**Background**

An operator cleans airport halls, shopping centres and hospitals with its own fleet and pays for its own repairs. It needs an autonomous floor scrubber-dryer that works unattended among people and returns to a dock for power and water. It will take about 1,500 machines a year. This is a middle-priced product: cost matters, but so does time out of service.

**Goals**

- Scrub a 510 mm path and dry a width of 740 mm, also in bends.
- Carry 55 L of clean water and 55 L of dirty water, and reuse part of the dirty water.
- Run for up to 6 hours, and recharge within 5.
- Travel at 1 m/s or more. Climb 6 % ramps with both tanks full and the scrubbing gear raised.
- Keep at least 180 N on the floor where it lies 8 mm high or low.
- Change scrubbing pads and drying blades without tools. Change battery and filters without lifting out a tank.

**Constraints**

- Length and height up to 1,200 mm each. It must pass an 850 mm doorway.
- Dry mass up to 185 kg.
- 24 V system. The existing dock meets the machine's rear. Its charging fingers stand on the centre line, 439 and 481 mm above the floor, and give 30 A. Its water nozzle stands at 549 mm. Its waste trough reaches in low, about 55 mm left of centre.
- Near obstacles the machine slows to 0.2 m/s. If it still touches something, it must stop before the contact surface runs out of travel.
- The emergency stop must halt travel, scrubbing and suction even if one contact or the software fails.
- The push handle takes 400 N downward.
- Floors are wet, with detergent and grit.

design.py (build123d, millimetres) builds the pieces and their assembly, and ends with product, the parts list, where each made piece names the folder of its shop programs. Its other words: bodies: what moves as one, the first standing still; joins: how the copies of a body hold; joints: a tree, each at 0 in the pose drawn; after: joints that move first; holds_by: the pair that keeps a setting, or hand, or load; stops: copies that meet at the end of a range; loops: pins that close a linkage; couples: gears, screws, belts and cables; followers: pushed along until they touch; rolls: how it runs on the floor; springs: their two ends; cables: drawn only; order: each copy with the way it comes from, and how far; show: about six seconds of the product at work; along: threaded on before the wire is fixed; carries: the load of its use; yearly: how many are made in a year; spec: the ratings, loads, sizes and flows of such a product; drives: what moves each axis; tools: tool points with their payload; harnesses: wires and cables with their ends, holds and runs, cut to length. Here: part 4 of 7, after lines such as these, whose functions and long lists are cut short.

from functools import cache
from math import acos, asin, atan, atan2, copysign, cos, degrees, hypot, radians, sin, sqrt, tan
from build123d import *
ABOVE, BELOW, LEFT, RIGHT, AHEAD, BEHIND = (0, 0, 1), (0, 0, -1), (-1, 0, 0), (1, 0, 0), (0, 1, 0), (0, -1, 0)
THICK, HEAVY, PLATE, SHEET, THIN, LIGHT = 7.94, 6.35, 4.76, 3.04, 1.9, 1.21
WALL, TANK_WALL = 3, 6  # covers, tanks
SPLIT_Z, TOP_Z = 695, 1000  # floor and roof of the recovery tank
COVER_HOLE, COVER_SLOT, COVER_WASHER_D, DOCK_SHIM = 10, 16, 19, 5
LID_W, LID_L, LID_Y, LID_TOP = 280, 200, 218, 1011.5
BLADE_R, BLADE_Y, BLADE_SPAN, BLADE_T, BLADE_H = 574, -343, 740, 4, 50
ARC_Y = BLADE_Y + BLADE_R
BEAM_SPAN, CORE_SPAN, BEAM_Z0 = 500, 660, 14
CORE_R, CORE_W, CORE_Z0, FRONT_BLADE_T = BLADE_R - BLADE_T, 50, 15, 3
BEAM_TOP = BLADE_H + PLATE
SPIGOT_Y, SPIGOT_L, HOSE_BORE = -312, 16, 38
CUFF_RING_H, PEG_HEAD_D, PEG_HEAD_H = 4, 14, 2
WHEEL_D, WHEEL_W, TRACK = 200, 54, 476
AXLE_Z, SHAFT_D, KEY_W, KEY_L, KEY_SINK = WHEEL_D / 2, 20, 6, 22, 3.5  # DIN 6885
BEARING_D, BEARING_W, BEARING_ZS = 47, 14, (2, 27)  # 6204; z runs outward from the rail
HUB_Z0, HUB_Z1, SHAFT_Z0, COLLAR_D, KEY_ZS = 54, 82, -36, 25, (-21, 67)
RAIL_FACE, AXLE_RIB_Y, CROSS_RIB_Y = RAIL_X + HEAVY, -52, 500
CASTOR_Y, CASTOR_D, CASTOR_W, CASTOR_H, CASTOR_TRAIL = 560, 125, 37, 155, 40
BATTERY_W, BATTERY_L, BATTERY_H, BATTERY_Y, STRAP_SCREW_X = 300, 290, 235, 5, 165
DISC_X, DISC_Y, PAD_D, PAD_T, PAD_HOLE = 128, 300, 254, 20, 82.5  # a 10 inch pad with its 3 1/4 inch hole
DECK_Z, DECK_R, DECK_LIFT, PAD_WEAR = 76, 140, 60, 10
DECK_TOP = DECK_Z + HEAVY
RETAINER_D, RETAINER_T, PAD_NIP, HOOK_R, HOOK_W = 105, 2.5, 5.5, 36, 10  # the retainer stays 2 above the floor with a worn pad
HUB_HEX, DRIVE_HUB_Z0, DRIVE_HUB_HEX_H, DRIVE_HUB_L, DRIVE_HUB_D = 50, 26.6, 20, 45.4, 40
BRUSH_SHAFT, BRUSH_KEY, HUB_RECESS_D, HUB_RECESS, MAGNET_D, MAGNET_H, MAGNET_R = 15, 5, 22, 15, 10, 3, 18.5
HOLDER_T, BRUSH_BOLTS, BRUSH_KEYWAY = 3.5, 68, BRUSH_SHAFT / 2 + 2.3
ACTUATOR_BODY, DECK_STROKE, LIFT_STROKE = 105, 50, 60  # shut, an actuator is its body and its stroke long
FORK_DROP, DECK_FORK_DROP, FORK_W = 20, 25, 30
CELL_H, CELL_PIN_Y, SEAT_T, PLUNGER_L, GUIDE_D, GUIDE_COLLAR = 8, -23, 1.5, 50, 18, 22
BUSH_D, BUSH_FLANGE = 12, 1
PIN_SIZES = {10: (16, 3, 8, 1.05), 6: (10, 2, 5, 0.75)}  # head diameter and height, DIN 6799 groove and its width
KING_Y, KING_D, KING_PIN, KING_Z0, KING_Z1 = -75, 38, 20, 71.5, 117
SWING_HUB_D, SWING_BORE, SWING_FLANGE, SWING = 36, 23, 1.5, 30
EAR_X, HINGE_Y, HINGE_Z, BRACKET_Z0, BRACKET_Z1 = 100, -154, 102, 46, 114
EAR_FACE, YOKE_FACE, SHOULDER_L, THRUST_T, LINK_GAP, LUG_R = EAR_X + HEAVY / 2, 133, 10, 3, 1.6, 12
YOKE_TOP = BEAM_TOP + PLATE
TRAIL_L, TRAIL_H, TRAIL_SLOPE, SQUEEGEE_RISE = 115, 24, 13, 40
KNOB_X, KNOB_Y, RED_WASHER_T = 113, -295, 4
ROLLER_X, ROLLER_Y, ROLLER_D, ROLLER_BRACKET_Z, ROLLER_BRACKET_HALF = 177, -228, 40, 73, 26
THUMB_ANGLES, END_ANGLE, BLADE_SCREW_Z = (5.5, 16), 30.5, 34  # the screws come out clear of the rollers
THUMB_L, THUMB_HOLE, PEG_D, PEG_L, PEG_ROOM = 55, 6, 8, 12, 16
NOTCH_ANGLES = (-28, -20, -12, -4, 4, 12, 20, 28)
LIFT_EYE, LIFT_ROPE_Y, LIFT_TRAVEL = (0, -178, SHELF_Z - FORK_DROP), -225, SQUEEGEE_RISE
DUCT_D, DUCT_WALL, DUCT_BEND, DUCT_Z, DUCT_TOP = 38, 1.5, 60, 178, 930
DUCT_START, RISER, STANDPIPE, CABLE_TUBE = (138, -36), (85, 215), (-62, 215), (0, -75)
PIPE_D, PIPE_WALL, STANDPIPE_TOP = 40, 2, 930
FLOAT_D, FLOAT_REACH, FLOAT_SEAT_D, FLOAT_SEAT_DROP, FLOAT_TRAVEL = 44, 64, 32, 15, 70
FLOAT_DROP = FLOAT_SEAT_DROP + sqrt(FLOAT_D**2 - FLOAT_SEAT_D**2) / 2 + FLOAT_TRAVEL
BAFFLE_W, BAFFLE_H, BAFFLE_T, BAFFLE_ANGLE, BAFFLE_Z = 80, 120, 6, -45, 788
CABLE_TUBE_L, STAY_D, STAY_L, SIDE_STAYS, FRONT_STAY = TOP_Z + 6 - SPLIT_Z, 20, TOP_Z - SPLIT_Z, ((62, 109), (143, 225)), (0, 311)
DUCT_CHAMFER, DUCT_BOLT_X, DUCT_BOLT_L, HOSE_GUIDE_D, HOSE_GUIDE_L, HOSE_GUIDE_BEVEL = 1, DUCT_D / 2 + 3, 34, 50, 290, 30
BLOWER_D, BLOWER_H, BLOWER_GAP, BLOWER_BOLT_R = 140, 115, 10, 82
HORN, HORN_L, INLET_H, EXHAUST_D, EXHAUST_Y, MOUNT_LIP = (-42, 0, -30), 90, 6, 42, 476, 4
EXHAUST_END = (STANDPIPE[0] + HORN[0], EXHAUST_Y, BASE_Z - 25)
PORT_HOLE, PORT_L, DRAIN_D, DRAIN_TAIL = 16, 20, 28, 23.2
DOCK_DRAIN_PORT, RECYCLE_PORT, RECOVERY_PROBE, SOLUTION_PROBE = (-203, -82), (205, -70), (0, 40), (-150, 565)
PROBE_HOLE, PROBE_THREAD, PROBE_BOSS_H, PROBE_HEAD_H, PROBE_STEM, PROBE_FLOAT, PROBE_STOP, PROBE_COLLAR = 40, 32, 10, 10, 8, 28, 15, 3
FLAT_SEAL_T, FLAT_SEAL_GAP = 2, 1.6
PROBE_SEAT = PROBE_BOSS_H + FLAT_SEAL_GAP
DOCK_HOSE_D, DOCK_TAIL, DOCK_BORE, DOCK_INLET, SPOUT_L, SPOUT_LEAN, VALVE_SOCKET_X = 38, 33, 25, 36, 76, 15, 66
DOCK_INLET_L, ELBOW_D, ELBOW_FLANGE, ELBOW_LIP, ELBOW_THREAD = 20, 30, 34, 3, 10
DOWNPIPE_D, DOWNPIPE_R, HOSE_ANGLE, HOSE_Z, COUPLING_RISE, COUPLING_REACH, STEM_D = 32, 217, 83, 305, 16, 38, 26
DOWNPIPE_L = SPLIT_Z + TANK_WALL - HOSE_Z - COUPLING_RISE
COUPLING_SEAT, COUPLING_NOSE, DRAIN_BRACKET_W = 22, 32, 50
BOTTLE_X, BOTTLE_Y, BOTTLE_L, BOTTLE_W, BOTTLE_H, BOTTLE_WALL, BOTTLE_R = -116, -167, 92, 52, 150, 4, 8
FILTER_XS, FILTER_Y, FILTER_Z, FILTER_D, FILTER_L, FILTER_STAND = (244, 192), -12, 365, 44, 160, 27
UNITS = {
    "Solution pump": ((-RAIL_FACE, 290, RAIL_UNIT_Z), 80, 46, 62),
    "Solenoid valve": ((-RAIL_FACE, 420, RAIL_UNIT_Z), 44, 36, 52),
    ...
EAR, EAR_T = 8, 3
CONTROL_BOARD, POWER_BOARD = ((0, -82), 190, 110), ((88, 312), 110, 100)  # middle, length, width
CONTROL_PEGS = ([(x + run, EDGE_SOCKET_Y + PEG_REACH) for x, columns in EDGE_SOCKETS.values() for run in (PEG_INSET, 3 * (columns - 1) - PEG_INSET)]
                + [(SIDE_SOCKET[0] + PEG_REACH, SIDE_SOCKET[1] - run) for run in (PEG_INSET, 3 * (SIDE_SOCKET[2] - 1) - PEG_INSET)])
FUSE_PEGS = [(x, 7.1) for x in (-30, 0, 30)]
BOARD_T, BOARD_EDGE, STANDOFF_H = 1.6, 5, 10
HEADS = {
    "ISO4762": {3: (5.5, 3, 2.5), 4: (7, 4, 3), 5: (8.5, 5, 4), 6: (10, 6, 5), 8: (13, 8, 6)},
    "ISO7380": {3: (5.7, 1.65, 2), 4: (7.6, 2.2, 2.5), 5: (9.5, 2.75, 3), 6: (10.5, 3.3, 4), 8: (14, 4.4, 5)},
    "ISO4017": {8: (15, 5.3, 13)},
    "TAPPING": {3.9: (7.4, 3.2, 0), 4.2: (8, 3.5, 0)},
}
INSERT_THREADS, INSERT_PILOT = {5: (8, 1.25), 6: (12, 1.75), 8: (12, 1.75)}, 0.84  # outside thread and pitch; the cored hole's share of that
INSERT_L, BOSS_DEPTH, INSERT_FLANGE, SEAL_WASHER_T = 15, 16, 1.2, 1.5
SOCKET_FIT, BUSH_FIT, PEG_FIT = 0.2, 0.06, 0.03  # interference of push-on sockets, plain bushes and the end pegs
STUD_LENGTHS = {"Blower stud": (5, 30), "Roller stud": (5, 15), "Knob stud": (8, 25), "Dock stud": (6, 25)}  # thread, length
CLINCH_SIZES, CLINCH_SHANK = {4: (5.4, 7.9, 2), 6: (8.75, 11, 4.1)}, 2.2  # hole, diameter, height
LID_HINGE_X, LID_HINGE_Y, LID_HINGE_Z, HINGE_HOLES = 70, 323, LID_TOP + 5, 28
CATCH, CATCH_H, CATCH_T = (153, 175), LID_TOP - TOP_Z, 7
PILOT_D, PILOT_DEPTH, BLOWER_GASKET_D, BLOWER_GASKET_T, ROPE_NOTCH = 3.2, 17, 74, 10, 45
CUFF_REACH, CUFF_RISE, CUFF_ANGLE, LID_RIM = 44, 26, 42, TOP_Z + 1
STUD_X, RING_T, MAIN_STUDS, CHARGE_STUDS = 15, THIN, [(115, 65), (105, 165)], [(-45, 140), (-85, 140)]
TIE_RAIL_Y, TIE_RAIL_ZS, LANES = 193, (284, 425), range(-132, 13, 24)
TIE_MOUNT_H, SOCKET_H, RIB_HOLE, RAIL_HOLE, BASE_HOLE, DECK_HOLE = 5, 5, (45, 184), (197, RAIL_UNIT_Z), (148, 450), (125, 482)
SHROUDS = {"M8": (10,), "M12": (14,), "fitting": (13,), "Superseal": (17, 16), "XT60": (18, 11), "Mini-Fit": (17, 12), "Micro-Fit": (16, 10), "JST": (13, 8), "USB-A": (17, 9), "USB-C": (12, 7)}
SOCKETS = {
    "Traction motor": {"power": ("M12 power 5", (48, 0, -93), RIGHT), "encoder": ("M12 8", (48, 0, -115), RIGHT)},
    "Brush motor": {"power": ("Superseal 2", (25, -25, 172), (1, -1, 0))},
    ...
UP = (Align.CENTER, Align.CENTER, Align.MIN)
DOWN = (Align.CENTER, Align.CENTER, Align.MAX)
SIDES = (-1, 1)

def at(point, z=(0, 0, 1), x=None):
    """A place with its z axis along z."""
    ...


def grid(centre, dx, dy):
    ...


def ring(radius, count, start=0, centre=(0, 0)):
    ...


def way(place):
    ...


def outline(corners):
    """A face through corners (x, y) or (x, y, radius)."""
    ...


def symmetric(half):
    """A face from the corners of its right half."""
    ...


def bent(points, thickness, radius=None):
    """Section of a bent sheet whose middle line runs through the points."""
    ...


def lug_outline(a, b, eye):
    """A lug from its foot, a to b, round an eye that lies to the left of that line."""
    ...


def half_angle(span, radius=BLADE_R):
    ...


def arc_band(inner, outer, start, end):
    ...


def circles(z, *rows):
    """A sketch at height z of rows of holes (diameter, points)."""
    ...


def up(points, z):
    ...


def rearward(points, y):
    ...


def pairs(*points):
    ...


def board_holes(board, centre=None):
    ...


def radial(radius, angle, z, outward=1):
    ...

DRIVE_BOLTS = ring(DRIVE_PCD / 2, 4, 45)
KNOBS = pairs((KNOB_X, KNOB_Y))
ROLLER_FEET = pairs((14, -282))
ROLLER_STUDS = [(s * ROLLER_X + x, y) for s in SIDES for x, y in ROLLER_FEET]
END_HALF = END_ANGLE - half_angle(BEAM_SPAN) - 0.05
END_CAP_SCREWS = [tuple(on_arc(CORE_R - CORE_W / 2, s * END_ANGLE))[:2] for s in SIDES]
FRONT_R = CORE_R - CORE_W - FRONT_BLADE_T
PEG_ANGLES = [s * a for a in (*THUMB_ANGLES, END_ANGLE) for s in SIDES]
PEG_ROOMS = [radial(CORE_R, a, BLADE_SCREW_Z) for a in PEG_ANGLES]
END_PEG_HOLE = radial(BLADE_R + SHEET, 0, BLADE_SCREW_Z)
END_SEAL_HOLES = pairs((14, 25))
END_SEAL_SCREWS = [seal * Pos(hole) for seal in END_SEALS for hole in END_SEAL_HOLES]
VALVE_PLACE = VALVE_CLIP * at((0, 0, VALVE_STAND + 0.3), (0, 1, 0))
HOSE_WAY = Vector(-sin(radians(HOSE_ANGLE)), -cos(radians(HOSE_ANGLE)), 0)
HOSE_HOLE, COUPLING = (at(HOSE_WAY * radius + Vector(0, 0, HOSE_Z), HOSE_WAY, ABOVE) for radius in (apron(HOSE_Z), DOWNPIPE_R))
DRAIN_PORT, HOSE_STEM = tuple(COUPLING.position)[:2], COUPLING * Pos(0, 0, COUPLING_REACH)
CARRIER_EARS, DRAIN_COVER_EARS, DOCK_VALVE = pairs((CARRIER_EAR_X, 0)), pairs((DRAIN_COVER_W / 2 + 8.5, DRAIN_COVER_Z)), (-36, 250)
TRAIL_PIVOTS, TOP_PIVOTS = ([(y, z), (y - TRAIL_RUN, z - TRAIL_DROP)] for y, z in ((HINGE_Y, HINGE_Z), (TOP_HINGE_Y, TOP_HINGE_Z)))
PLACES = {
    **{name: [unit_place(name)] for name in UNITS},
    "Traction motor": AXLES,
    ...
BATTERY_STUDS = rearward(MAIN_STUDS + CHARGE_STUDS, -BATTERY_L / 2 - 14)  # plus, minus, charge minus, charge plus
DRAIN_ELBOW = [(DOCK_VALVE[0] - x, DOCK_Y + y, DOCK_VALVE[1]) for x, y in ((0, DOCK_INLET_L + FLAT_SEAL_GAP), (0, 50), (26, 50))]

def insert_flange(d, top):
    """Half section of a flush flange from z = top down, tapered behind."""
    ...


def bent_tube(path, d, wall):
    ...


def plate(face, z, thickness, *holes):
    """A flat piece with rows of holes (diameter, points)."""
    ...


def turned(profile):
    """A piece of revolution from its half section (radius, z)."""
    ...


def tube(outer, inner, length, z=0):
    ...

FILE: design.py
def make_trailing_link():
    """The right one, about its front pivot; turned over about y it is the left."""
    near, far = EAR_FACE + LINK_GAP + PLATE / 2, YOKE_FACE - LINK_GAP - PLATE / 2
    with BuildPart() as link:
        with BuildSketch():
            add(bent([(near, 13), (near, -32), (far, 32 - TRAIL_L), (far, -13 - TRAIL_L)], PLATE, 6))
        extrude(amount=TRAIL_H / 2, both=True)
        fillet(link.edges().filter_by(Axis.X).group_by(Axis.Y)[0] + link.edges().filter_by(Axis.X).group_by(Axis.Y)[-1], 10)
        with Locations(at((near, 0, 0), RIGHT), at((far, -TRAIL_L, 0), RIGHT)):
            Cylinder(BUSH_D / 2, 2 * PLATE, mode=Mode.SUBTRACT)
    return link.part


def make_yoke_ear():
    y, z = TRAIL_PIVOTS[1]
    return plate(outline([(KNOB_Y - 8, YOKE_TOP), (y + LUG_R, YOKE_TOP), (y + LUG_R, z + LUG_R + 1, 10), (KNOB_Y - 8, z + 4, 8)]), 0, HEAVY, (8, [(y, z)]))


def make_yoke_lug():
    eye = TOP_PIVOTS[1]
    return plate(lug_outline((eye[0] - 20, YOKE_TOP), (eye[0] + 20, YOKE_TOP), eye), 0, HEAVY, (8, [eye]))

def make_swing_lug():
    web = KING_Y - SWING_HUB_D / 2 - HEAVY
    return plate(lug_outline((web, BRACKET_Z1 - 50), (web, BRACKET_Z1), TOP_PIVOTS[0]), 0, HEAVY, (8, TOP_PIVOTS[:1]))


def make_squeegee_yoke():
    """The slots are open to the rear, so that the beam pulls out if it strikes something."""
    rear, edge = KNOB_Y - 17, YOKE_FACE + 12
    face = symmetric([(50, LIFT_ROPE_Y + 11, 12), (95, -250, 20), (edge, -250, 6), (edge, rear, 6), (KNOB_X + 4.5, rear, 2), (KNOB_X + 4.5, KNOB_Y + 4.5, 4), (KNOB_X - 4.5, KNOB_Y + 4.5, 4),
                      (KNOB_X - 4.5, rear, 2), (KNOB_X - 20, rear, 8), (28, -272, 25)])
    return plate(face, BEAM_TOP, PLATE, (5.5, [(0, LIFT_ROPE_Y)]))


def make_beam_top():
    a = half_angle(BEAM_SPAN)
    return plate(arc_band(FRONT_R - THIN, BLADE_R + SHEET, -a, a), BLADE_H, PLATE, (8, KNOBS), (5, ROLLER_STUDS), (HOSE_BORE + 0.2, [(0, SPIGOT_Y)]))


def make_beam_wall():
    a = half_angle(BEAM_SPAN)
    return plate(arc_band(BLADE_R, BLADE_R + SHEET, -a, a), BEAM_Z0, BLADE_H - BEAM_Z0)


def make_spigot():
    return tube(HOSE_BORE, HOSE_BORE - 2 * PIPE_WALL, SPIGOT_L)


def make_squeegee_core():
    """Roofs the suction chamber. Six thumb screws draw it to the beam's wall and so squeeze both blades."""
    a = half_angle(CORE_SPAN)
    with BuildPart() as core:
        add(plate(arc_band(CORE_R - CORE_W, CORE_R, -a, a), CORE_Z0, BLADE_H - CORE_Z0, (HOSE_BORE - 2 * PIPE_WALL, [(0, SPIGOT_Y)])))
        with Locations(*PEG_ROOMS):
            CounterBoreHole(THUMB_HOLE / 2, PEG_ROOM / 2, PEG_L - 2, CORE_W + 1)
            with Locations((0, 0, 2 - PEG_L)):
                CounterSinkHole(THUMB_HOLE / 2, PEG_ROOM / 2, PEG_L, 118)
        with Locations(*up(END_CAP_SCREWS, BLADE_H), *END_SEAL_SCREWS):
            Cylinder(PILOT_D / 2, PILOT_DEPTH, align=DOWN, mode=Mode.SUBTRACT)
    return core.part


def curved_strip(inner, thickness, z0, angle):
    with BuildPart() as strip:
        with BuildSketch(Plane.XY.offset(z0)):
            add(arc_band(inner, inner + thickness, -angle, angle))
        extrude(amount=BLADE_H - z0)
        with Locations(*[radial(inner, a, BLADE_SCREW_Z) for a in PEG_ANGLES]):
            Cylinder(THUMB_HOLE / 2, 4 * thickness, mode=Mode.SUBTRACT)
    return strip.part


def make_rear_blade():
    """Hangs by its slots on the pegs."""
    with BuildPart() as blade:
        add(curved_strip(CORE_R, BLADE_T, 0, half_angle(BLADE_SPAN)))
        with BuildSketch(*[Plane(place) for place in PEG_ROOMS]):
            RectangleRounded(PEG_D + 11, PEG_D + 0.2, 3)
        extrude(amount=2 * BLADE_T, both=True, mode=Mode.SUBTRACT)
    return blade.part


def make_front_blade():
    with BuildPart() as blade:
        add(curved_strip(FRONT_R, FRONT_BLADE_T, 0, half_angle(CORE_SPAN) + 1))
        with BuildSketch(*[Plane(radial(FRONT_R, a, 0)) for a in NOTCH_ANGLES]):  # the notches narrow toward the top
            add(symmetric([(5, -1), (2, 10)]))
        extrude(amount=2 * FRONT_BLADE_T, both=True, mode=Mode.SUBTRACT)
    return blade.part


def make_end_seal():
    """Closes the suction chamber's end but for two notches, whose air sweeps along the blades."""
    half = CORE_W / 2 + 0.4
    return plate(symmetric([(half - 7, 0), (half - 4, 10), (half, 10), (half, BLADE_H)]), 0, BLADE_T, (4.8, END_SEAL_HOLES))


def make_blade_strap():
    return curved_strip(FRONT_R - THIN, THIN, CORE_Z0, half_angle(CORE_SPAN))


def end_clamp_blank():
    return plate(arc_band(BLADE_R, BLADE_R + SHEET, -END_HALF, END_HALF), BEAM_Z0, BLADE_H - BEAM_Z0)


def make_end_clamp():
    with BuildPart() as clamp:
        add(end_clamp_blank())
        with Locations(END_PEG_HOLE):
            Cylinder(PEG_D / 2, 4 * SHEET, mode=Mode.SUBTRACT)
    return clamp.part


def make_end_cap():
    with BuildSketch() as face:
        add(arc_band(FRONT_R - THIN, BLADE_R + SHEET, -END_HALF, END_HALF))
        fillet(face.vertices().group_by(Axis.Y)[-1], 5)
    return plate(face.sketch, BLADE_H, PLATE, (4.8, [(0, ARC_Y - CORE_R + CORE_W / 2)]))


def make_roller_bracket():
    foot, top = BEAM_TOP + SHEET / 2, ROLLER_BRACKET_Z + SHEET / 2
    with BuildPart() as bracket:
        with BuildSketch(Plane.YZ):
            add(bent([(-293, foot), (-265, foot), (-265, top), (ROLLER_Y + 10, top)], SHEET, 4))
        extrude(amount=ROLLER_BRACKET_HALF, both=True)
        with BuildSketch():
            add(symmetric([(ROLLER_BRACKET_HALF, -293, 4), (ROLLER_BRACKET_HALF, -249, 8), (7, ROLLER_Y + 10, 8)]))
        extrude(amount=100, mode=Mode.INTERSECT)
        extrude(circles(foot, (5.6, ROLLER_FEET)), amount=10, both=True, mode=Mode.SUBTRACT)
        extrude(circles(top, (8, [(0, ROLLER_Y)])), amount=10, both=True, mode=Mode.SUBTRACT)
    return bracket.part


# ---------------------------------------------------------------- air ways and boards


def duct_path():
    with BuildLine() as path:
        FilletPolyline((*DUCT_START, DUCT_Z), (*RISER, DUCT_Z), (*RISER, DUCT_TOP), radius=DUCT_BEND)
    return path.wire()


def make_suction_duct():
    with BuildPart() as duct:
        add(bent_tube(duct_path(), DUCT_D, DUCT_WALL))
        chamfer([face.outer_wire().edge() for face in duct.faces().filter_by(GeomType.PLANE)], DUCT_CHAMFER)
    return duct.part


def make_standpipe():
    return tube(PIPE_D, PIPE_D - 2 * PIPE_WALL, STANDPIPE_TOP - SPLIT_Z)


def make_downpipe():
    """From the tank's floor to the drain hose's coupling."""
    return tube(DOWNPIPE_D, DOWNPIPE_D - 2 * PIPE_WALL, DOWNPIPE_L)


def make_tank_baffle():
    """A fin between the inlet and the blower's intake, welded to the standpipe on the bench."""
    with BuildPart() as baffle:
        Box(BAFFLE_W, BAFFLE_T, BAFFLE_H, align=UP)
    return baffle.part


def make_cable_tube():
    """It stands proud of the roof, so that spilt water stays out."""
    return tube(PIPE_D, PIPE_D - 2 * PIPE_WALL, CABLE_TUBE_L)


def make_tank_stay():
    """Props the roof beside the mouth against the vacuum. It is pushed through holes in floor and roof, welded to both from outside and then
    trimmed flush, so it fits any moulding."""
    return tube(STAY_D, 0, STAY_L)  # sawn 10 longer than it is drawn


def make_blower_gasket():
    """Between the blower's inlet and the tank's own floor, squeezed by 30 %."""
    return tube(BLOWER_GASKET_D, PIPE_D + 6, BLOWER_GASKET_T)


def bare_board(board, pegs):
    with BuildSketch() as face:
        Rectangle(*board[1:])
    return plate(face.sketch, 0, BOARD_T, (3.2, board_holes(board, (0, 0))), pegs)


def make_control_board():
    return bare_board(CONTROL_BOARD, (3, CONTROL_PEGS))


def make_power_board():
    return bare_board(POWER_BOARD, (2.4, FUSE_PEGS))


# ---------------------------------------------------------------- bought: fasteners


def screw_size(name):
    standard, size = name.split()
    return (standard, *map(float, size.lstrip("M").split("x")))


@cache
def make_screw(name):
    standard, d, length = screw_size(name)
    head, high, key = HEADS[standard][d]
    r, h = d / 2, head / 2
    tip = [(0.4, -length), (r, 0.8 * d - length)] if standard == "TAPPING" else [(r - 0.5, -length), (r, 0.5 - length)]
    crown = {"ISO4762": [(h, 0.9 * high), (0.9 * h, high)], "ISO4017": [(h, 0.85 * high), (key / 2 - 0.2, high)]}.get(standard, [(h, 0.25 * high), (0.82 * h, 0.7 * high), (0.5 * h, high)])
    with BuildPart() as screw:
        add(turned([(0, -length), *tip, (r, 0), (h, 0), *crown, (0, high)]))
        with BuildSketch(Plane.XY.offset(high)):
            if key:
                RegularPolygon(key / 2, 6, major_radius=False)
            else:
                Rectangle(0.9 * d, 0.9)
                Rectangle(0.9, 0.9 * d)
        if standard == "ISO4017":
            extrude(amount=-high - length, mode=Mode.INTERSECT)
        else:
            extrude(amount=-0.55 * high, mode=Mode.SUBTRACT)
    return screw.part


def make_nut(bore, flats, height):
    with BuildPart() as nut:
        with BuildSketch():
            RegularPolygon(flats / 2, 6, major_radius=False)
            if bore:
                Circle(bore / 2, mode=Mode.SUBTRACT)
        extrude(amount=height)
    return nut.part


def make_insert(d, flange=0, head=0):
    """Cuts its own thread in a tank's boss."""
    r = INSERT_THREADS[d][0] / 2
    with BuildPart() as piece:
        with BuildSketch(Plane.XZ):  # drawn without its cutting slot
            add(outline([(0, 0), (r, 0), (r, 2 - INSERT_L), (INSERT_PILOT * r, -INSERT_L), (0, -INSERT_L)]))
            if head:
                add(insert_flange(d, 0))
            if flange:
                Rectangle(r + 3.5, flange, align=Align.MIN)
        revolve(axis=Axis.Z)
        Hole(d / 2)
    return piece.part


def make_clinch_nut(d):
    hole, outer, height = CLINCH_SIZES[d]
    return turned([(d / 2, -CLINCH_SHANK), (hole / 2, -CLINCH_SHANK), (hole / 2, 0), (outer / 2, 0), (outer / 2, height), (d / 2, height)])


def make_clinch_stud(name):
    """Its ribbed head sinks flush into the sheet."""
    d, length = STUD_LENGTHS[name]
    return turned([(0, 0), (d / 2, 0), (d / 2, length - 0.5), (d / 2 - 0.5, length), (0, length)])  # drawn without the sunk head


def make_dock_shim():
    with BuildPart() as shim:
        add(tube(20, 6.4, DOCK_SHIM))
        Box(20, 6.4, 2 * DOCK_SHIM, align=(Align.MIN, Align.CENTER, Align.CENTER), mode=Mode.SUBTRACT)
    return shim.part


def make_end_peg():
    """A blade peg with a head, whose knurled neck is pressed into the end clamp."""
    r, head = (PEG_D + PEG_FIT) / 2, PEG_HEAD_D / 2
    with BuildPart() as peg:
        add(make_blade_peg())
        add(turned([(0, -SHEET - PEG_HEAD_H), (head, -SHEET - PEG_HEAD_H, 1.5), (head, -SHEET), (r, -SHEET), (r, 0), (0, 0)]))  # without its knurl
    return peg.part


def make_thumb_screw():
    with BuildPart() as screw:
        add(turned([(0, -THUMB_L), (2, -THUMB_L), (2.5, 0.5 - THUMB_L), (2.5, 0), (5, 0), (5, 4), (10, 4), (10, 9, 1), (0, 9)]))
        extrude(circles(4, (3, ring(10.7, 12))), amount=5, mode=Mode.SUBTRACT)
    return screw.part


def make_blade_peg():
    r = PEG_D / 2
    return turned([(0, 0), (r, 0), (r, PEG_L - 0.5), (r - 0.5, PEG_L), (2.5, PEG_L), (2.5, 1), (0, 1)])


def make_nut_cap(flats, depth):
    with BuildPart() as cap:
        add(make_nut(0, flats + 2, depth + 1))
        add(make_nut(0, flats - SOCKET_FIT, depth), mode=Mode.SUBTRACT)
    return cap.part


def make_bush(bore, outer, length, flange_d, flange_t):
    return turned([(bore / 2, -length), (outer / 2 - 0.3, -length), (outer / 2, 0.5 - length), (outer / 2, 0), (flange_d / 2, 0), (flange_d / 2, flange_t), (bore / 2 + 0.5, flange_t), (bore / 2, flange_t - 0.5)])


def make_clevis_pin(d, grip):
    head, high, groove, wide = PIN_SIZES[d]
    r, end = d / 2 - 0.025, grip + wide + 2.5
    return turned([(0, -high), (head / 2, -high), (head / 2, 0), (r, 0), (r, grip), (groove / 2, grip), (groove / 2, grip + wide), (r, grip + wide), (r, end - 0.8), (r - 0.8, end), (0, end)])


def make_e_clip(groove, outer, thickness):
    with BuildPart() as clip:
        with BuildSketch():
            Circle(outer / 2)
            Circle(groove / 2, mode=Mode.SUBTRACT)
            Rectangle(0.8 * groove, outer, align=(Align.CENTER, Align.MAX), mode=Mode.SUBTRACT)
        extrude(amount=thickness)
    return clip.part


def make_shoulder_screw(length):
    with BuildPart() as screw:
        add(turned([(0, -length - 13), (3.4, -length - 13), (4, -length - 12.4), (4, -length), (4.98, -length), (4.98, 0), (8, 0), (8, 6.4), (7.4, 7), (0, 7)]))
        with Locations((0, 0, 3)):
            add(make_nut(0, 5, 4), mode=Mode.SUBTRACT)
    return screw.part


def make_key():
    with BuildPart() as key:
        with BuildSketch(Plane.YZ.offset(SHAFT_D / 2 - KEY_SINK)):
            SlotOverall(KEY_L - 0.1, KEY_W, rotation=90)
        extrude(amount=KEY_W)
    return key.part


def make_standoff(d, flats, length, stud):
    with BuildPart() as standoff:
        add(make_nut(0, flats, length))
        Cylinder(d / 2, stud, align=DOWN)
        add(tube(d, 0, -2.5 * d, length), mode=Mode.SUBTRACT)
    return standoff.part


def make_pipe_clip(d, stand, stud):
    """Snaps round a pipe that lies along y, stand above the face that its M6 stud goes into."""
    with BuildPart() as clip:
        with BuildSketch(Plane.XZ):
            Rectangle(14, stand, align=(Align.CENTER, Align.MIN))
            with Locations((0, stand)):
                Circle(d / 2 + 2.5)
                Circle(d / 2, mode=Mode.SUBTRACT)
                Rectangle(d - 1.2, d, align=(Align.CENTER, Align.MIN), mode=Mode.SUBTRACT)
        extrude(amount=7, both=True)
        Cylinder(3, stud, align=DOWN)
    return clip.part


def make_duct_bolt():
    """The duct lies along z; the legs point to the rear."""
    with BuildPart() as bolt:
        with BuildLine() as path:
            ThreePointArc((-DUCT_BOLT_X, 0), (0, DUCT_BOLT_X), (DUCT_BOLT_X, 0))
            for s in SIDES:
                Line((s * DUCT_BOLT_X, 0), (s * DUCT_BOLT_X, -DUCT_BOLT_L))
        with BuildSketch(Plane((DUCT_BOLT_X, -DUCT_BOLT_L, 0), z_dir=AHEAD)):
            Circle(3)
        sweep(path=path.wire())
    return bolt.part


def make_duct_saddle():
    with BuildPart() as saddle:
        with BuildSketch():
            add(symmetric([(DUCT_BOLT_X + 7, TIE_RAIL_Y - RISER[1]), (DUCT_BOLT_X + 7, -9)]))
            Circle(DUCT_D / 2, mode=Mode.SUBTRACT)
        extrude(amount=10, both=True)
        with Locations(*rearward(pairs((DUCT_BOLT_X, 0)), 0)):
            Cylinder(3.3, DUCT_BOLT_L, align=UP, mode=Mode.SUBTRACT)
    return saddle.part


def make_rubber_stop(height):
    return turned([(0, -10), (3, -10), (3, 0), (12.5, 0), (10.5, height), (0, height)])


def make_blower_mount():
    """Buttons into the blower's ear; the screw goes right through its steel sleeve, so that nothing hangs on rubber alone."""
    ear, end = BLOWER_GAP + EAR_T, BLOWER_GAP + EAR_T + MOUNT_LIP
    return turned([(2.65, 0), (8, 0), (8, BLOWER_GAP), (5.5, BLOWER_GAP), (5.5, ear), (7, ear), (7, end, 1), (2.65, end)])


def make_grommet(hole, sheet):
    r = hole / 2
    return turned([(r - 3, -sheet - 2, 1), (r + 1.5, -sheet - 2, 1), (r + 1.5, -sheet), (r, -sheet), (r, 0), (r + 2.5, 0), (r + 2.5, 2, 1), (r - 3, 2, 1)])


def make_tie_mount():
    with BuildPart() as mount:
        Box(19, 19, 1.6, align=UP)
        Box(10, 7, TIE_MOUNT_H, align=UP)
        with Locations((0, 0, 1.6)):
            Box(5.5, 7, 2, align=UP, mode=Mode.SUBTRACT)
    return mount.part


def with_sockets(part, name):
    with BuildPart() as unit:
        add(part)
        for plug, point, out in SOCKETS.get(name, {}).values():
            size = SHROUDS[plug.split()[0]]
            for wall, depth, mode in ((0, SOCKET_H + 1, Mode.ADD), (1, 3, Mode.SUBTRACT)):
                with BuildSketch(Plane(at(point, out)).offset(SOCKET_H)):
                    if len(size) == 1:
                        Circle(size[0] / 2 - 2 * wall)
                    else:
                        Rectangle(size[0] - 2 * wall, size[1] - 2 * wall)
                extrude(amount=-depth, mode=mode)
    return unit.part


# ---------------------------------------------------------------- bought: drives


def make_traction_motor():
    """Gearbox, motor, brake and encoder, from the rail inward; its sockets face forward."""
    pilot = 8 - HEAVY  # leaves the wheel bearings 0.35 of end float
    lever = turned([(0, 0), (8, 0), (8, 10), (4, 10), (4, 62), (8, 66), (8, 90, 4), (0, 90)])
    with BuildPart() as motor:
        add(turned([(17.6, pilot), (BEARING_D / 2 - 0.5, pilot), (BEARING_D / 2 - 0.02, pilot - 0.5), (BEARING_D / 2 - 0.02, -HEAVY), (40, -HEAVY), (40, -62), (37, -62), (37, -64), (38, -64),
                    (38, -126, 2), (31, -126), (31, -129), (34, -129), (34, -154, 2), (22, -154), (22, -168, 3), (0, -168), (0, -44.1), (20.1, -44.1), (20.1, -39.9), (17.6, -39.9)]))
        with Locations((36, 0, -104)):
            Box(24, 26, 42)
        with Locations(at((38, 0, -34), RIGHT)):  # freewheel lever, reached through the skirt's arch; drawn fixed
            add(lever)
        extrude(circles(-HEAVY, (6, DRIVE_BOLTS)), amount=-15, mode=Mode.SUBTRACT)
    return with_sockets(motor.part, "Traction motor")


def keyed_bore(z0, z1):
    with BuildPart() as bore:
        with BuildSketch(Plane.XY.offset(z0)):
            Circle(SHAFT_D / 2 + 0.01)
            Rectangle(SHAFT_D / 2 + 2.8, KEY_W + 0.02, align=(Align.MIN, Align.CENTER))
        extrude(amount=z1 - z0)
    return bore.part


def make_traction_output():
    with BuildPart() as output:
        add(turned([(0, -44), (20, -44), (20, -40), (17.5, -40), (17.5, 1), (0, 1)]))
        add(keyed_bore(-38, 1), mode=Mode.SUBTRACT)
    return output.part


def make_wheel_centre():
    inner, outer, rim = (TRACK - WHEEL_W) / 2 - RAIL_FACE, (TRACK + WHEEL_W) / 2 - RAIL_FACE, WHEEL_D / 2 - 16
    with BuildPart() as wheel:
        add(turned([(0, HUB_Z0), (24, HUB_Z0), (26, 64, 2), (rim - 9, 64, 4), (rim - 6, inner + 1), (rim, inner + 1), (rim, outer - 1), (rim - 6, outer - 1), (rim - 9, 73, 4), (26, 73, 2), (24, HUB_Z1), (0, HUB_Z1)]))
        add(keyed_bore(HUB_Z0, HUB_Z1), mode=Mode.SUBTRACT)
        extrude(circles(68, (24, ring(50, 6))), amount=10, both=True, mode=Mode.SUBTRACT)
    return wheel.part


def make_tyre():
    inner, r = (TRACK - WHEEL_W) / 2 - RAIL_FACE, WHEEL_D / 2
    grooves = [(r - deep, inner + WHEEL_W * k / 5 + side) for k in range(1, 5) for deep, side in ((0, -1), (2, -0.7), (2, 0.7), (0, 1))]
    return turned([(r - 16, inner), (r, inner, 5), *grooves, (r, inner + WHEEL_W, 5), (r - 16, inner + WHEEL_W)])


def make_castor_plate():
    with BuildPart() as top:
        with BuildSketch():
            RectangleRounded(100, 85, 7.5)
            with GridLocations(80, 60, 2, 2):
                Circle(4.5, mode=Mode.SUBTRACT)
        extrude(amount=-3)
        add(turned([(0, -2), (23, -2), (29, -7.8), (6, -7.8), (6, -15.7), (9, -15.7), (6, -18.7), (0, -18.7)]))
    return top.part


def make_castor_fork():
    axle = CASTOR_D / 2 - CASTOR_H
    with BuildPart() as fork:
        with BuildSketch(Plane.XZ):
            add(bent([(-23.25, axle - 20), (-23.25, -14.25), (23.25, -14.25), (23.25, axle - 20)], 2.5))
        extrude(amount=70, both=True)
        with BuildSketch(Plane.YZ):
            add(outline([(32, -10), (32, -23), (4 - CASTOR_TRAIL, axle - 15, 8), (-18 - CASTOR_TRAIL, axle - 8, 8), (-32, -10)]))
        extrude(amount=30, both=True, mode=Mode.INTERSECT)
        add(tube(62, 0, 5.5, -13.5))
        Cylinder(6.1, 40, mode=Mode.SUBTRACT)
        with Locations(*[at((0, -CASTOR_TRAIL, axle), (s, 0, 0)) for s in SIDES]):
            add(tube(10, 0, 25))
            with Locations((0, 0, 24.5)):
                add(make_nut(0, 16, 6.5))
    return fork.part


def make_small_wheel(d, width, hub, axle):
    r, w = d / 2, width / 2
    half = [(axle / 2 + 0.1, hub / 2), (axle, hub / 2), (axle + 1, 0.5 * w), (0.7 * r, 0.5 * w), (0.75 * r, w), (r, w, 0.3 * w)]
    return turned([*half, *[(c[0], -c[1], *c[2:]) for c in half[::-1]]])


def make_roller_fork():
    """Its axle is the origin; the stem is set 3 higher at work, so that weight and suction bend the blades' lips back."""
    with BuildPart() as fork:
        with BuildSketch(Plane.XZ):
            add(bent([(-10.2, -6), (-10.2, 24), (10.2, 24), (10.2, -6)], 2))
        extrude(amount=9, both=True)
        Cylinder(3, 25, rotation=(0, 90, 0))
        add(tube(8, 0, 41, 24.5))
    return fork.part


def make_brush_motor():
    with BuildPart() as motor:
        with BuildSketch():
            RectangleRounded(82, 82, 7)
            with GridLocations(BRUSH_BOLTS, BRUSH_BOLTS, 2, 2):
                Circle(3.3, mode=Mode.SUBTRACT)
        extrude(amount=8)
        add(turned([(0, -4), (24.5, -4), (25, -3.5), (25, 0), (36, 0), (36, 66), (38, 66), (38, 165), (37, 165), (37, 184, 5), (0, 184)]))
        add(tube(20.2, 0, 34.2, -4), mode=Mode.SUBTRACT)
    return with_sockets(motor.part, "Brush motor")


def make_brush_shaft():
    shoulder = DRIVE_HUB_Z0 + DRIVE_HUB_L - DECK_TOP
    end, r = DRIVE_HUB_Z0 + HUB_RECESS + 1 - DECK_TOP, BRUSH_SHAFT / 2 - 0.01
    with BuildPart() as shaft:
        add(turned([(0, 30), (10, 30), (10, shoulder), (r, shoulder), (r, end + 0.5), (r - 0.5, end), (3, end), (3, end + 15), (0, end + 15)]))
        with Locations((BRUSH_SHAFT / 2 - 0.5, 0, (shoulder + end) / 2)):
            Box(BRUSH_KEY, BRUSH_KEY - 0.02, 22)
    return shaft.part


def make_actuator(stroke):
    """Its upper eye is the origin, the pin lies along x, the rod points down."""
    with BuildPart() as case:
        with BuildSketch(Plane.XY.offset(-14)):
            with Locations((0, 19)):
                SlotCenterToCenter(38, 44, rotation=90)
        extrude(amount=-30)
        add(turned([(0, -40), (16.5, -40), (16.5, -74 - stroke), (18, -74 - stroke), (18, -88 - stroke), (10.15, -88 - stroke), (10.15, -42), (0, -42)]))
        with Locations((0, 38)):
            add(turned([(0, -40), (19, -40), (19, -102, 3), (0, -102)]))
        add(tube(20, 0, -25, 10))
        Cylinder(3.2, 22, rotation=(0, 90, 0), mode=Mode.SUBTRACT)
    return with_sockets(case.part, "Actuator")


def make_actuator_rod(stroke):
    with BuildPart() as rod:
        add(turned([(0, -10), (8, -10), (10, -8), (10, ACTUATOR_BODY + stroke - 44), (0, ACTUATOR_BODY + stroke - 44)]))
        Cylinder(3.2, 22, rotation=(0, 90, 0), mode=Mode.SUBTRACT)
    return rod.part


def make_fork_head(drop, stud=0):
    """With a stud, or tapped."""
    with BuildPart() as fork:
        with BuildSketch(Plane.YZ):
            add(symmetric([(10, -10, 6), (10, drop)]))
            Circle(3.05, mode=Mode.SUBTRACT)
        extrude(amount=FORK_W / 2, both=True)
        Box(20.4, 22, 25, mode=Mode.SUBTRACT)
        add(tube(8, 0, stud or -drop, drop), mode=Mode.ADD if stud else Mode.SUBTRACT)
    return fork.part


def make_load_cell():
    """A ring that the deck spring presses against the shelf."""
    with BuildPart() as cell:
        add(tube(38, GUIDE_D + 0.4, CELL_H))
        with Locations((0, CELL_PIN_Y + 0.5, CELL_H)):
            Box(14, 11, 16, align=DOWN)
        with Locations((0, CELL_PIN_Y, CELL_H)):
            Cylinder(1.5, 2.5, align=UP)
    return with_sockets(cell.part, "Load cell")


def make_top_link():
    """Two rod ends on a right- and left-hand stud; its length sets the blades' pitch."""
    with BuildPart() as link:
        with Locations(*[at((0, y, 0), RIGHT) for y in (0, -TRAIL_L)]):
            Cylinder(14, SHOULDER_L - 3)
            Cylinder(7, SHOULDER_L - 0.4)
            Cylinder(5.02, SHOULDER_L, mode=Mode.SUBTRACT)
        shank, nut = turned([(0, 11), (3, 11), (6.5, 17), (6.5, 43), (4, 43), (4, TRAIL_L / 2), (0, TRAIL_L / 2)]), make_nut(0, 13, 4)
        with Locations(at((0, 0, 0), BEHIND), at((0, -TRAIL_L, 0), AHEAD)):
            add(shank)
            with Locations((0, 0, 43), (0, 0, TRAIL_L / 2 - 4)):
                add(nut)
    return link.part


def make_floor_pad():
    """As it lies, with its middle pinched by the retainer."""
    nip = PAD_T - PAD_NIP
    return turned([(PAD_HOLE / 2, nip), (RETAINER_D / 2, nip), (RETAINER_D / 2 + 6, 0), (PAD_D / 2, 0), (PAD_D / 2, PAD_T), (PAD_HOLE / 2, PAD_T)])


def make_pad_retainer():
    """The holder's underside is z = 0. A finger in the middle hole pulls it off."""
    catch = HOLDER_T + 0.1
    with BuildPart() as hook:
        with BuildSketch(Plane.XZ):
            add(outline([(HOOK_R - 1.6, -PAD_NIP), (HOOK_R - 0.1, -PAD_NIP), (HOOK_R - 0.1, catch - 0.1), (HOOK_R + 0.7, catch + 0.4), (HOOK_R - 0.6, catch + 3.5), (HOOK_R - 1.6, catch + 3.5)]))
        extrude(amount=HOOK_W / 2, both=True)
    with BuildPart() as retainer:
        add(tube(RETAINER_D, 44, -RETAINER_T, -PAD_NIP))
        with PolarLocations(0, 3, 30):
            add(hook.part)
    return retainer.part


def make_deck_skirt():
    """Half of the bristle skirt, on a channel that clips over the deck plate's edge."""
    with BuildPart() as skirt:
        for inner, outer, z0, z1 in ((0, 3, 3, DECK_TOP + 2), (-7, 1, DECK_Z - 2, DECK_Z), (-7, 1, DECK_TOP, DECK_TOP + 2)):
            with BuildSketch(Plane.XY.offset(z0)):
                SlotCenterToCenter(2 * DISC_X, 2 * (DECK_R + outer))
                SlotCenterToCenter(2 * DISC_X, 2 * (DECK_R + inner), mode=Mode.SUBTRACT)
            extrude(amount=z1 - z0)
        split(bisect_by=Plane.YZ.offset(1))
    return skirt.part


def make_knob():
    with BuildPart() as knob:
        add(turned([(4, 0), (9, 0), (9, 10), (18, 14), (18, 24, 3), (0, 24), (0, 16), (4, 16)]))
        extrude(circles(0, (11, ring(20, 7))), amount=30, mode=Mode.SUBTRACT)
    return knob.part


# ---------------------------------------------------------------- bought: water and air


def make_hose_cuff():
    """The suction hose's low angled end, which stretches over the spigot."""
    with BuildPart() as cuff:
        for d, mode in ((HOSE_BORE + 8, Mode.ADD), (HOSE_BORE - 2, Mode.SUBTRACT)):
            add(turned([(0, 0), (d / 2, 0), (d / 2, CUFF_RISE + d / 2 - 1, 0.4 * d), (0, CUFF_RISE + d / 2 - 1)]), mode=mode)
            with Locations(at((0, 0, CUFF_RISE), (1, 0, 0))):
                add(tube(d - 3, 0, CUFF_REACH), mode=mode)
    return cuff.part


def make_debris_bag():
    """A gooseneck for the duct's top, with the mesh bag that hangs from it."""
    with BuildPart() as bag:
        for inset, mode in ((0, Mode.ADD), (2, Mode.SUBTRACT)):
            with BuildSketch(Plane.XY.offset(inset)):
                with Locations((-32, 0)):
                    SlotCenterToCenter(64, 60 - 2 * inset)
            extrude(amount=40 - 2 * inset, mode=mode)
            with Locations((-64, 0, 3)):
                Cylinder(28 - inset, 150 - inset, align=DOWN, mode=mode)
        add(tube(DUCT_D + 5, DUCT_D - SOCKET_FIT, -22))
        Cylinder(DUCT_D / 2 - DUCT_WALL, 6, mode=Mode.SUBTRACT)
        with Locations(*[(-64, 0, -25 - 15 * k) for k in range(8)]):  # its mesh
            Box(60, 30, 5, mode=Mode.SUBTRACT)
    return bag.part


def make_blower():
    """Its inlet faces up; the air leaves by the horn at the side."""
    r = BLOWER_D / 2
    with BuildPart() as blower:
        add(turned([(0, INLET_H), (37, INLET_H), (37, 0), (r, 0), (r, -58, 8), (46, -58), (46, -BLOWER_H, 6), (0, -BLOWER_H)]))
        with BuildSketch():
            with PolarLocations(BLOWER_BOLT_R - 5, 3, 60):
                SlotOverall(28, 18)
            with PolarLocations(BLOWER_BOLT_R, 3, 60):
                Circle(5.5, mode=Mode.SUBTRACT)
        extrude(amount=-EAR_T)
        with Locations(at(HORN, AHEAD)):
            add(tube(HOSE_BORE, 0, HORN_L))
            add(tube(HOSE_BORE - 4, 0, HORN_L), mode=Mode.SUBTRACT)
        add(turned([(0, INLET_H), (18, INLET_H), (18, -8), (r - 4, -8), (r - 4, -52), (0, -52)]), mode=Mode.SUBTRACT)
    return with_sockets(blower.part, "Blower")


def make_exhaust_hose():
    """Leads the blower's damp air past the electrics and out through the base plate."""
    x, y, z = (PLACES["Blower"][0] * Pos(HORN)).position
    with BuildLine() as path:
        FilletPolyline((x, y + HORN_L - 20, z), (x, y + HORN_L + 25, z), (x, EXHAUST_Y, z - 85), EXHAUST_END, radius=55)
    return bent_tube(path.wire(), EXHAUST_D, 3)


def make_catch_post():
    head = CATCH_H + CATCH_T + 0.1
    return turned([(0, -11), (3, -11), (3, 0), (10, 0), (8, CATCH_H - 0.1), (4, CATCH_H - 0.1), (4, head), (6.5, head), (6, head + 1.5), (0, head + 1.5)])


def make_catch_bar():
    """Shut, it points along x over the lid; its chamfer is the ramp."""
    with BuildPart() as bar:
        with BuildSketch(Plane.XY.offset(CATCH_H)):
            with Locations((10, 0)):
                SlotOverall(50, 22)
        extrude(amount=CATCH_T)
        chamfer(bar.edges().group_by(Axis.Z)[0], 6.2, 4.3, reference=bar.faces().sort_by(Axis.Z)[0])
        fillet(bar.edges().group_by(Axis.Z)[-1], 1.5)
        add(tube(8.1, 0, CATCH_T, CATCH_H), mode=Mode.SUBTRACT)
    return bar.part


def make_hinge_foot():
    """The hinge's axis is x."""
    floor = TOP_Z - LID_HINGE_Z
    with BuildPart() as foot:
        with BuildSketch(Plane.YZ):
            add(outline([(-4, floor), (22, floor), (22, floor + 4, 2), (4, floor + 4, 2), (4, 4, 3.9), (-4, 4, 3.9)]))
        extrude(amount=20, both=True)
        Box(20.4, 12, 12, mode=Mode.SUBTRACT)
        Cylinder(2, 30, rotation=(0, 90, 0))
        extrude(circles(floor, (6.4, grid((0, 14), HINGE_HOLES, 0))), amount=4, mode=Mode.SUBTRACT)
    return foot.part


def make_hinge_leaf():
    floor = LID_TOP - LID_HINGE_Z
    with BuildPart() as leaf:
        add(plate(symmetric([(20, -27, 4), (20, -11, 4), (10, -11), (10, 0)]), floor, 3, (4.5, grid((0, -19), HINGE_HOLES, 0))))
        Cylinder(4.5, 20, rotation=(0, 90, 0))
        Cylinder(2.03, 20, rotation=(0, 90, 0), mode=Mode.SUBTRACT)
    return leaf.part

def make_float_cage():
    """A return bend for the standpipe's top. Its intake faces down; rising water lifts the ball in the cage onto that seat at 58 L, 40 below the pipe's mouth."""
    seat, floor = -FLOAT_SEAT_DROP, -FLOAT_DROP - FLOAT_D / 2
    basket = turned([(FLOAT_SEAT_D / 2, 0), (FLOAT_SEAT_D / 2, seat), (25, seat), (25, floor), (0, floor), (0, floor - 2), (27, floor - 2), (27, 0)])
    with BuildPart() as cage:
        for inset, mode in ((0, Mode.ADD), (2, Mode.SUBTRACT)):
            with BuildSketch(Plane.XY.offset(inset)):
                with Locations((0, -FLOAT_REACH / 2)):
                    SlotCenterToCenter(FLOAT_REACH, 58 - 2 * inset, rotation=90)
            extrude(amount=36 - 2 * inset, mode=mode)
        add(tube(PIPE_D + 6, PIPE_D - SOCKET_FIT, -20))
        extrude(circles(0, (PIPE_D - 2 * PIPE_WALL, [(0, 0)]), (FLOAT_SEAT_D, [(0, -FLOAT_REACH)])), amount=2, mode=Mode.SUBTRACT)
        with Locations((0, -FLOAT_REACH)):
            add(basket)
        with Locations((0, -FLOAT_REACH, floor)):
            with PolarLocations(25, 4, 45):
                Box(14, 28, seat - floor - 4, align=UP, mode=Mode.SUBTRACT)
    return cage.part


def make_float_ball():
    with BuildPart() as ball:
        Sphere(FLOAT_D / 2)  # hollow
    return ball.part


def make_bulkhead(hole, bore, nose, length, flange=26):
    """Spin-welded into a tank's wall, flush with its inside; its bore is that of its tube."""
    # A push-in port's collet and socket are left out
    return turned([(bore / 2, -TANK_WALL), (hole / 2, -TANK_WALL), (hole / 2, 0), (flange / 2, 0), (flange / 2, 4), (nose / 2, 4), (nose / 2, length - 1), (nose / 2 - 0.8, length), (bore / 2, length)])


def make_dip_port():
    with BuildPart() as port:
        add(make_bulkhead(PORT_HOLE, 4, 14, PORT_L))  # its vent is left out
        add(tube(6, 4, 3 * BOTTLE_WALL - BOTTLE_H))
    return port.part


def make_cartridge():
    """An in-line filter along z, with a push-in port at each end."""
    r, end = FILTER_D / 2, FILTER_L / 2
    half = [(r, end - 10, 6), (9, end - 8), (9, end), (0, end)]
    return with_sockets(turned([*half, *[(c[0], -c[1], *c[2:]) for c in half[::-1]]]), "Cartridge")


def make_outlet_valve():
    with BuildPart() as valve:
        add(turned([(0, -TANK_WALL - 1), (PORT_HOLE / 2, -TANK_WALL - 1), (PORT_HOLE / 2, 0), (13, 0), (13, 16), (19, 16), (19, 50, 4), (0, 50)]))
        with Locations(at((0, 0, 28), (0, 1, 0))):
            add(tube(14, 0, 32))
            add(tube(6, 0, 32), mode=Mode.SUBTRACT)
        with Locations((0, 0, 53)):  # tap handle
            Box(32, 6, 8)
        add(tube(10, 0, 50, -10), mode=Mode.SUBTRACT)
    return valve.part


def make_water_tee():
    with BuildPart() as tee:
        add(with_sockets(plate(symmetric([(21, -7), (21, 7)]), 0, 18), "Water tee"))
        Cylinder(3, 6, align=DOWN)
        with Locations(*[at((0, 0, 10), out) for out in (LEFT, RIGHT, AHEAD)]):
            Cylinder(2.5, 30, align=UP, mode=Mode.SUBTRACT)
    return tee.part


def make_water_nozzle():
    with BuildPart() as nozzle:
        add(with_sockets(turned([(2, -16), (4, -16), (4, 0), (8, 0), (8, 19, 1), (0, 19), (0, 13), (2, 13)]), "Water nozzle"))
        with Locations(at((0, 0, 10), RIGHT)):
            Cylinder(1.8, 12, align=UP, mode=Mode.SUBTRACT)
    return nozzle.part


def make_level_probe(length):
    """Screws into its boss with the float on; the float runs between two collars."""
    stem, collar, plug = PROBE_STEM / 2, PROBE_STEM / 2 + 3, PROBE_THREAD / 2
    with BuildPart() as probe:
        add(turned([(0, -length), (collar, -length), (collar, PROBE_COLLAR - length), (stem, PROBE_COLLAR - length), (stem, -PROBE_STOP), (collar, -PROBE_STOP), (collar, -4),
                    (plug - 1, -4), (plug, -3), (plug, PROBE_SEAT), (plug + 5, PROBE_SEAT), (plug + 5, PROBE_SEAT + 3), (0, PROBE_SEAT + 3)]))
        with Locations((0, 0, PROBE_SEAT)):
            add(make_nut(0, 27, PROBE_HEAD_H))
    return with_sockets(probe.part, "Level probe")


def make_probe_float():
    bore, r = PROBE_STEM / 2 + 0.3, PROBE_FLOAT / 2
    return turned([(bore, 0), (r, 0, 3), (r, PROBE_FLOAT, 3), (bore, PROBE_FLOAT)])


def make_filler():
    with BuildPart() as filler:
        add(turned([(19, -10), (22, -10), (22, 0), (29, 0), (29, 4), (25, 4), (25, 7), (30, 7), (30, 22, 3), (0, 22), (0, 19), (19, 19)]))
        extrude(circles(7, (8, ring(32, 10))), amount=20, mode=Mode.SUBTRACT)
    return filler.part


def make_fill_port():
    return turned([(4, -22), (7, -22), (7, 0), (9.5, 0), (9.5, 44, 2), (6.5, 44), (4, 36)])


def make_dock_valve():
    """A motor ball valve. Its inlet is the origin and passes through the dock plate. The spout leans to the left, over the lane
    between the hose cuff and the knob in which the dock's trough passes under the band and over the raised squeegee."""
    spout = at((0, 0, 24), (-sin(radians(SPOUT_LEAN)), -cos(radians(SPOUT_LEAN)), 0))
    with BuildPart() as valve:
        with BuildSketch():
            with Locations((-DOCK_VALVE[0], 0)):
                RectangleRounded(110, 44, 5)
        extrude(amount=46)
        Cylinder(DOCK_INLET / 2, DOCK_INLET_L, align=DOWN)
        with Locations(spout):
            Cylinder(DOCK_BORE / 2 + 2, SPOUT_L, align=UP)
            Cylinder(DOCK_BORE / 2, SPOUT_L, align=UP, mode=Mode.SUBTRACT)
        add(tube(DOCK_BORE + 1, 0, 60, -DOCK_INLET_L), mode=Mode.SUBTRACT)
    return with_sockets(valve.part, "Dock valve")


def make_drain_elbow():
    """Its swivel nut draws the flange onto a flat seal on the end of the valve's inlet."""
    with BuildLine() as path:
        FilletPolyline(*DRAIN_ELBOW, radius=21)
    tail = turned([(13.5, 0), (DOCK_HOSE_D / 2, 0), (DOCK_HOSE_D / 2, 3), (DOCK_TAIL / 2, 3), (DOCK_TAIL / 2, 24), (DOCK_TAIL / 2 - 1, 26), (13.5, 26)])
    with BuildPart() as elbow:
        add(bent_tube(path.wire(), ELBOW_D, (ELBOW_D - DOCK_BORE) / 2))
        with Locations(at(DRAIN_ELBOW[0], AHEAD)):
            add(tube(ELBOW_FLANGE, DOCK_BORE, ELBOW_LIP))
        with Locations(at(DRAIN_ELBOW[2], LEFT)):
            add(tail)
    return elbow.part


def make_elbow_nut():
    """The elbow's sealing face is z = 0."""
    mouth = -FLAT_SEAL_GAP - ELBOW_THREAD
    with BuildPart() as nut:
        with Locations((0, 0, mouth)):
            add(make_nut(ELBOW_D + 0.4, 42, 2 * ELBOW_LIP - mouth))
        add(tube(DOCK_INLET, 0, ELBOW_LIP - mouth, mouth), mode=Mode.SUBTRACT)
    return nut.part


def make_dock_drain_hose():
    (x, y), (end, back, low) = DOCK_DRAIN_PORT, DRAIN_ELBOW[2]
    with BuildLine() as path:
        FilletPolyline((x, y, SPLIT_Z - 6), (x, y, low + 170), (x, back, low), (end - 4, back, low), radius=55)
    return bent_tube(path.wire(), DOCK_HOSE_D, 3)


def make_drain_coupling():
    """An elbow: the downpipe comes in along x, and the hose's stem plugs in along z. A nut on its nose clamps it to the drain bracket."""
    with BuildPart() as elbow:
        add(turned([(0, -21), (21, -21, 6), (21, COUPLING_SEAT), (COUPLING_NOSE / 2, COUPLING_SEAT), (COUPLING_NOSE / 2, COUPLING_REACH), (0, COUPLING_REACH)]))
        with Locations(at((0, 0, 0), RIGHT)):
            Cylinder(DOWNPIPE_D / 2 + 4, COUPLING_RISE + 20, align=UP)
            Cylinder(DOCK_BORE / 2, COUPLING_RISE, align=UP, mode=Mode.SUBTRACT)
        with Locations(at((COUPLING_RISE, 0, 0), RIGHT)):
            Cylinder(DOWNPIPE_D / 2, 20, align=UP, mode=Mode.SUBTRACT)
        add(tube(STEM_D, 0, COUPLING_REACH + 14, -14), mode=Mode.SUBTRACT)
    return elbow.part


def make_hose_stem():
    r, tail = STEM_D / 2, DRAIN_TAIL / 2
    return turned([(9.5, -20), (r - 1, -20), (r, -19), (r, 0), (15, 0), (15, 3), (tail, 3), (tail, 21), (tail - 1, 23), (9.5, 23)])


def make_drain_hose():
    start, hole, end = (HOSE_STEM * Pos(0, 0, 4)).position, HOSE_HOLE.position, (VALVE_PLACE * Pos(0, 0, -9)).position
    with BuildLine() as path:
        FilletPolyline(start, hole + HOSE_WAY * 27, (-311, -78, 368), (-285, -112, 435), end - Vector(way(VALVE_PLACE)) * 32, end, radius=24)
    return bent_tube(path.wire(), DRAIN_D, 3)


def make_drain_valve():
    with BuildPart() as valve:
        add(turned([(8, -26), (DRAIN_TAIL / 2 - 1, -26), (DRAIN_TAIL / 2, -24), (DRAIN_TAIL / 2, -9), (14, -9), (14, 8), (18, 11), (18, 28), (14, 31), (12, 31), (12, 40), (8, 40)]))
        with Locations(at((0, 0, 19), (-0.55, -0.84, 0), (0, 0, 1))):  # spindle and ring handle
            add(tube(8, 0, 10, 14))
            with Locations((0, 0, 33)):
                Torus(11, 1.8, rotation=(90, 0, 0))
    return valve.part


def make_drain_cap():
    return turned([(11.5, 31), (15, 31), (14, 46), (8, 58, 3), (0, 58), (0, 41), (11.5, 41)])


def make_duct_grommet():
    """Its funnel finds the duct from 8 off centre."""
    r = DUCT_D / 2
    return turned([(r - 0.8, -TANK_WALL - 3), (r + 5, -TANK_WALL - 3), (r + 6.5, -TANK_WALL - 0.3), (r + 5, -TANK_WALL - 0.3), (r + 5, 0), (r + 10, 0), (r + 10, 12), (r + 8, 12), (r - 0.8, -1)])


# ---------------------------------------------------------------- bought: electrics


def make_unit(name):
    """A cased unit on a foot with two screw ears."""
    _, length, width, height = UNITS[name]
    with BuildPart() as unit:
        with BuildSketch():
            RectangleRounded(length + 2 * EAR + 12, min(width, 20), 4)
            with GridLocations(length + 2 * EAR, 0, 2, 1):
                Circle(2.25, mode=Mode.SUBTRACT)
        extrude(amount=EAR_T)
        if name.endswith("pump"):  # head and motor
            with Locations((-length / 2, 0, 0)):
                Box(0.4 * length, width, height, align=(Align.MIN, Align.CENTER, Align.MIN))
            with Locations(at((0, 0, 0.42 * width + 1), (1, 0, 0))):
                Cylinder(0.42 * width, length - 2)
        else:
            with BuildSketch():
                RectangleRounded(length, width, 14 if name == "Contactor" else 3)
            extrude(amount=height)
            chamfer(unit.edges().group_by(Axis.Z)[-1], 1.5)
        if name.endswith("driver") or name == "Computer":  # cooling fins
            with Locations((0, 0, height)):
                with GridLocations(8, 0, int(length / 8) - 1, 1):
                    Box(4, 0.3 * width, 16, mode=Mode.SUBTRACT)
        if name in ("Contactor", "Main fuse"):  # M6 studs
            extrude(circles(height, (6, pairs((STUD_X, 0)))), amount=11)
    return with_sockets(unit.part, name)


def make_battery():
    with BuildPart() as battery:
        Box(BATTERY_W, BATTERY_L, BATTERY_H, align=UP)
        fillet(battery.edges().group_by(Axis.Z)[-1] + battery.edges().filter_by(Axis.Z), 12)
        with Locations(*BATTERY_STUDS):
            add(tube(22, 0, -14))
            add(tube(8, 0, 12))
    return with_sockets(battery.part, "Battery")
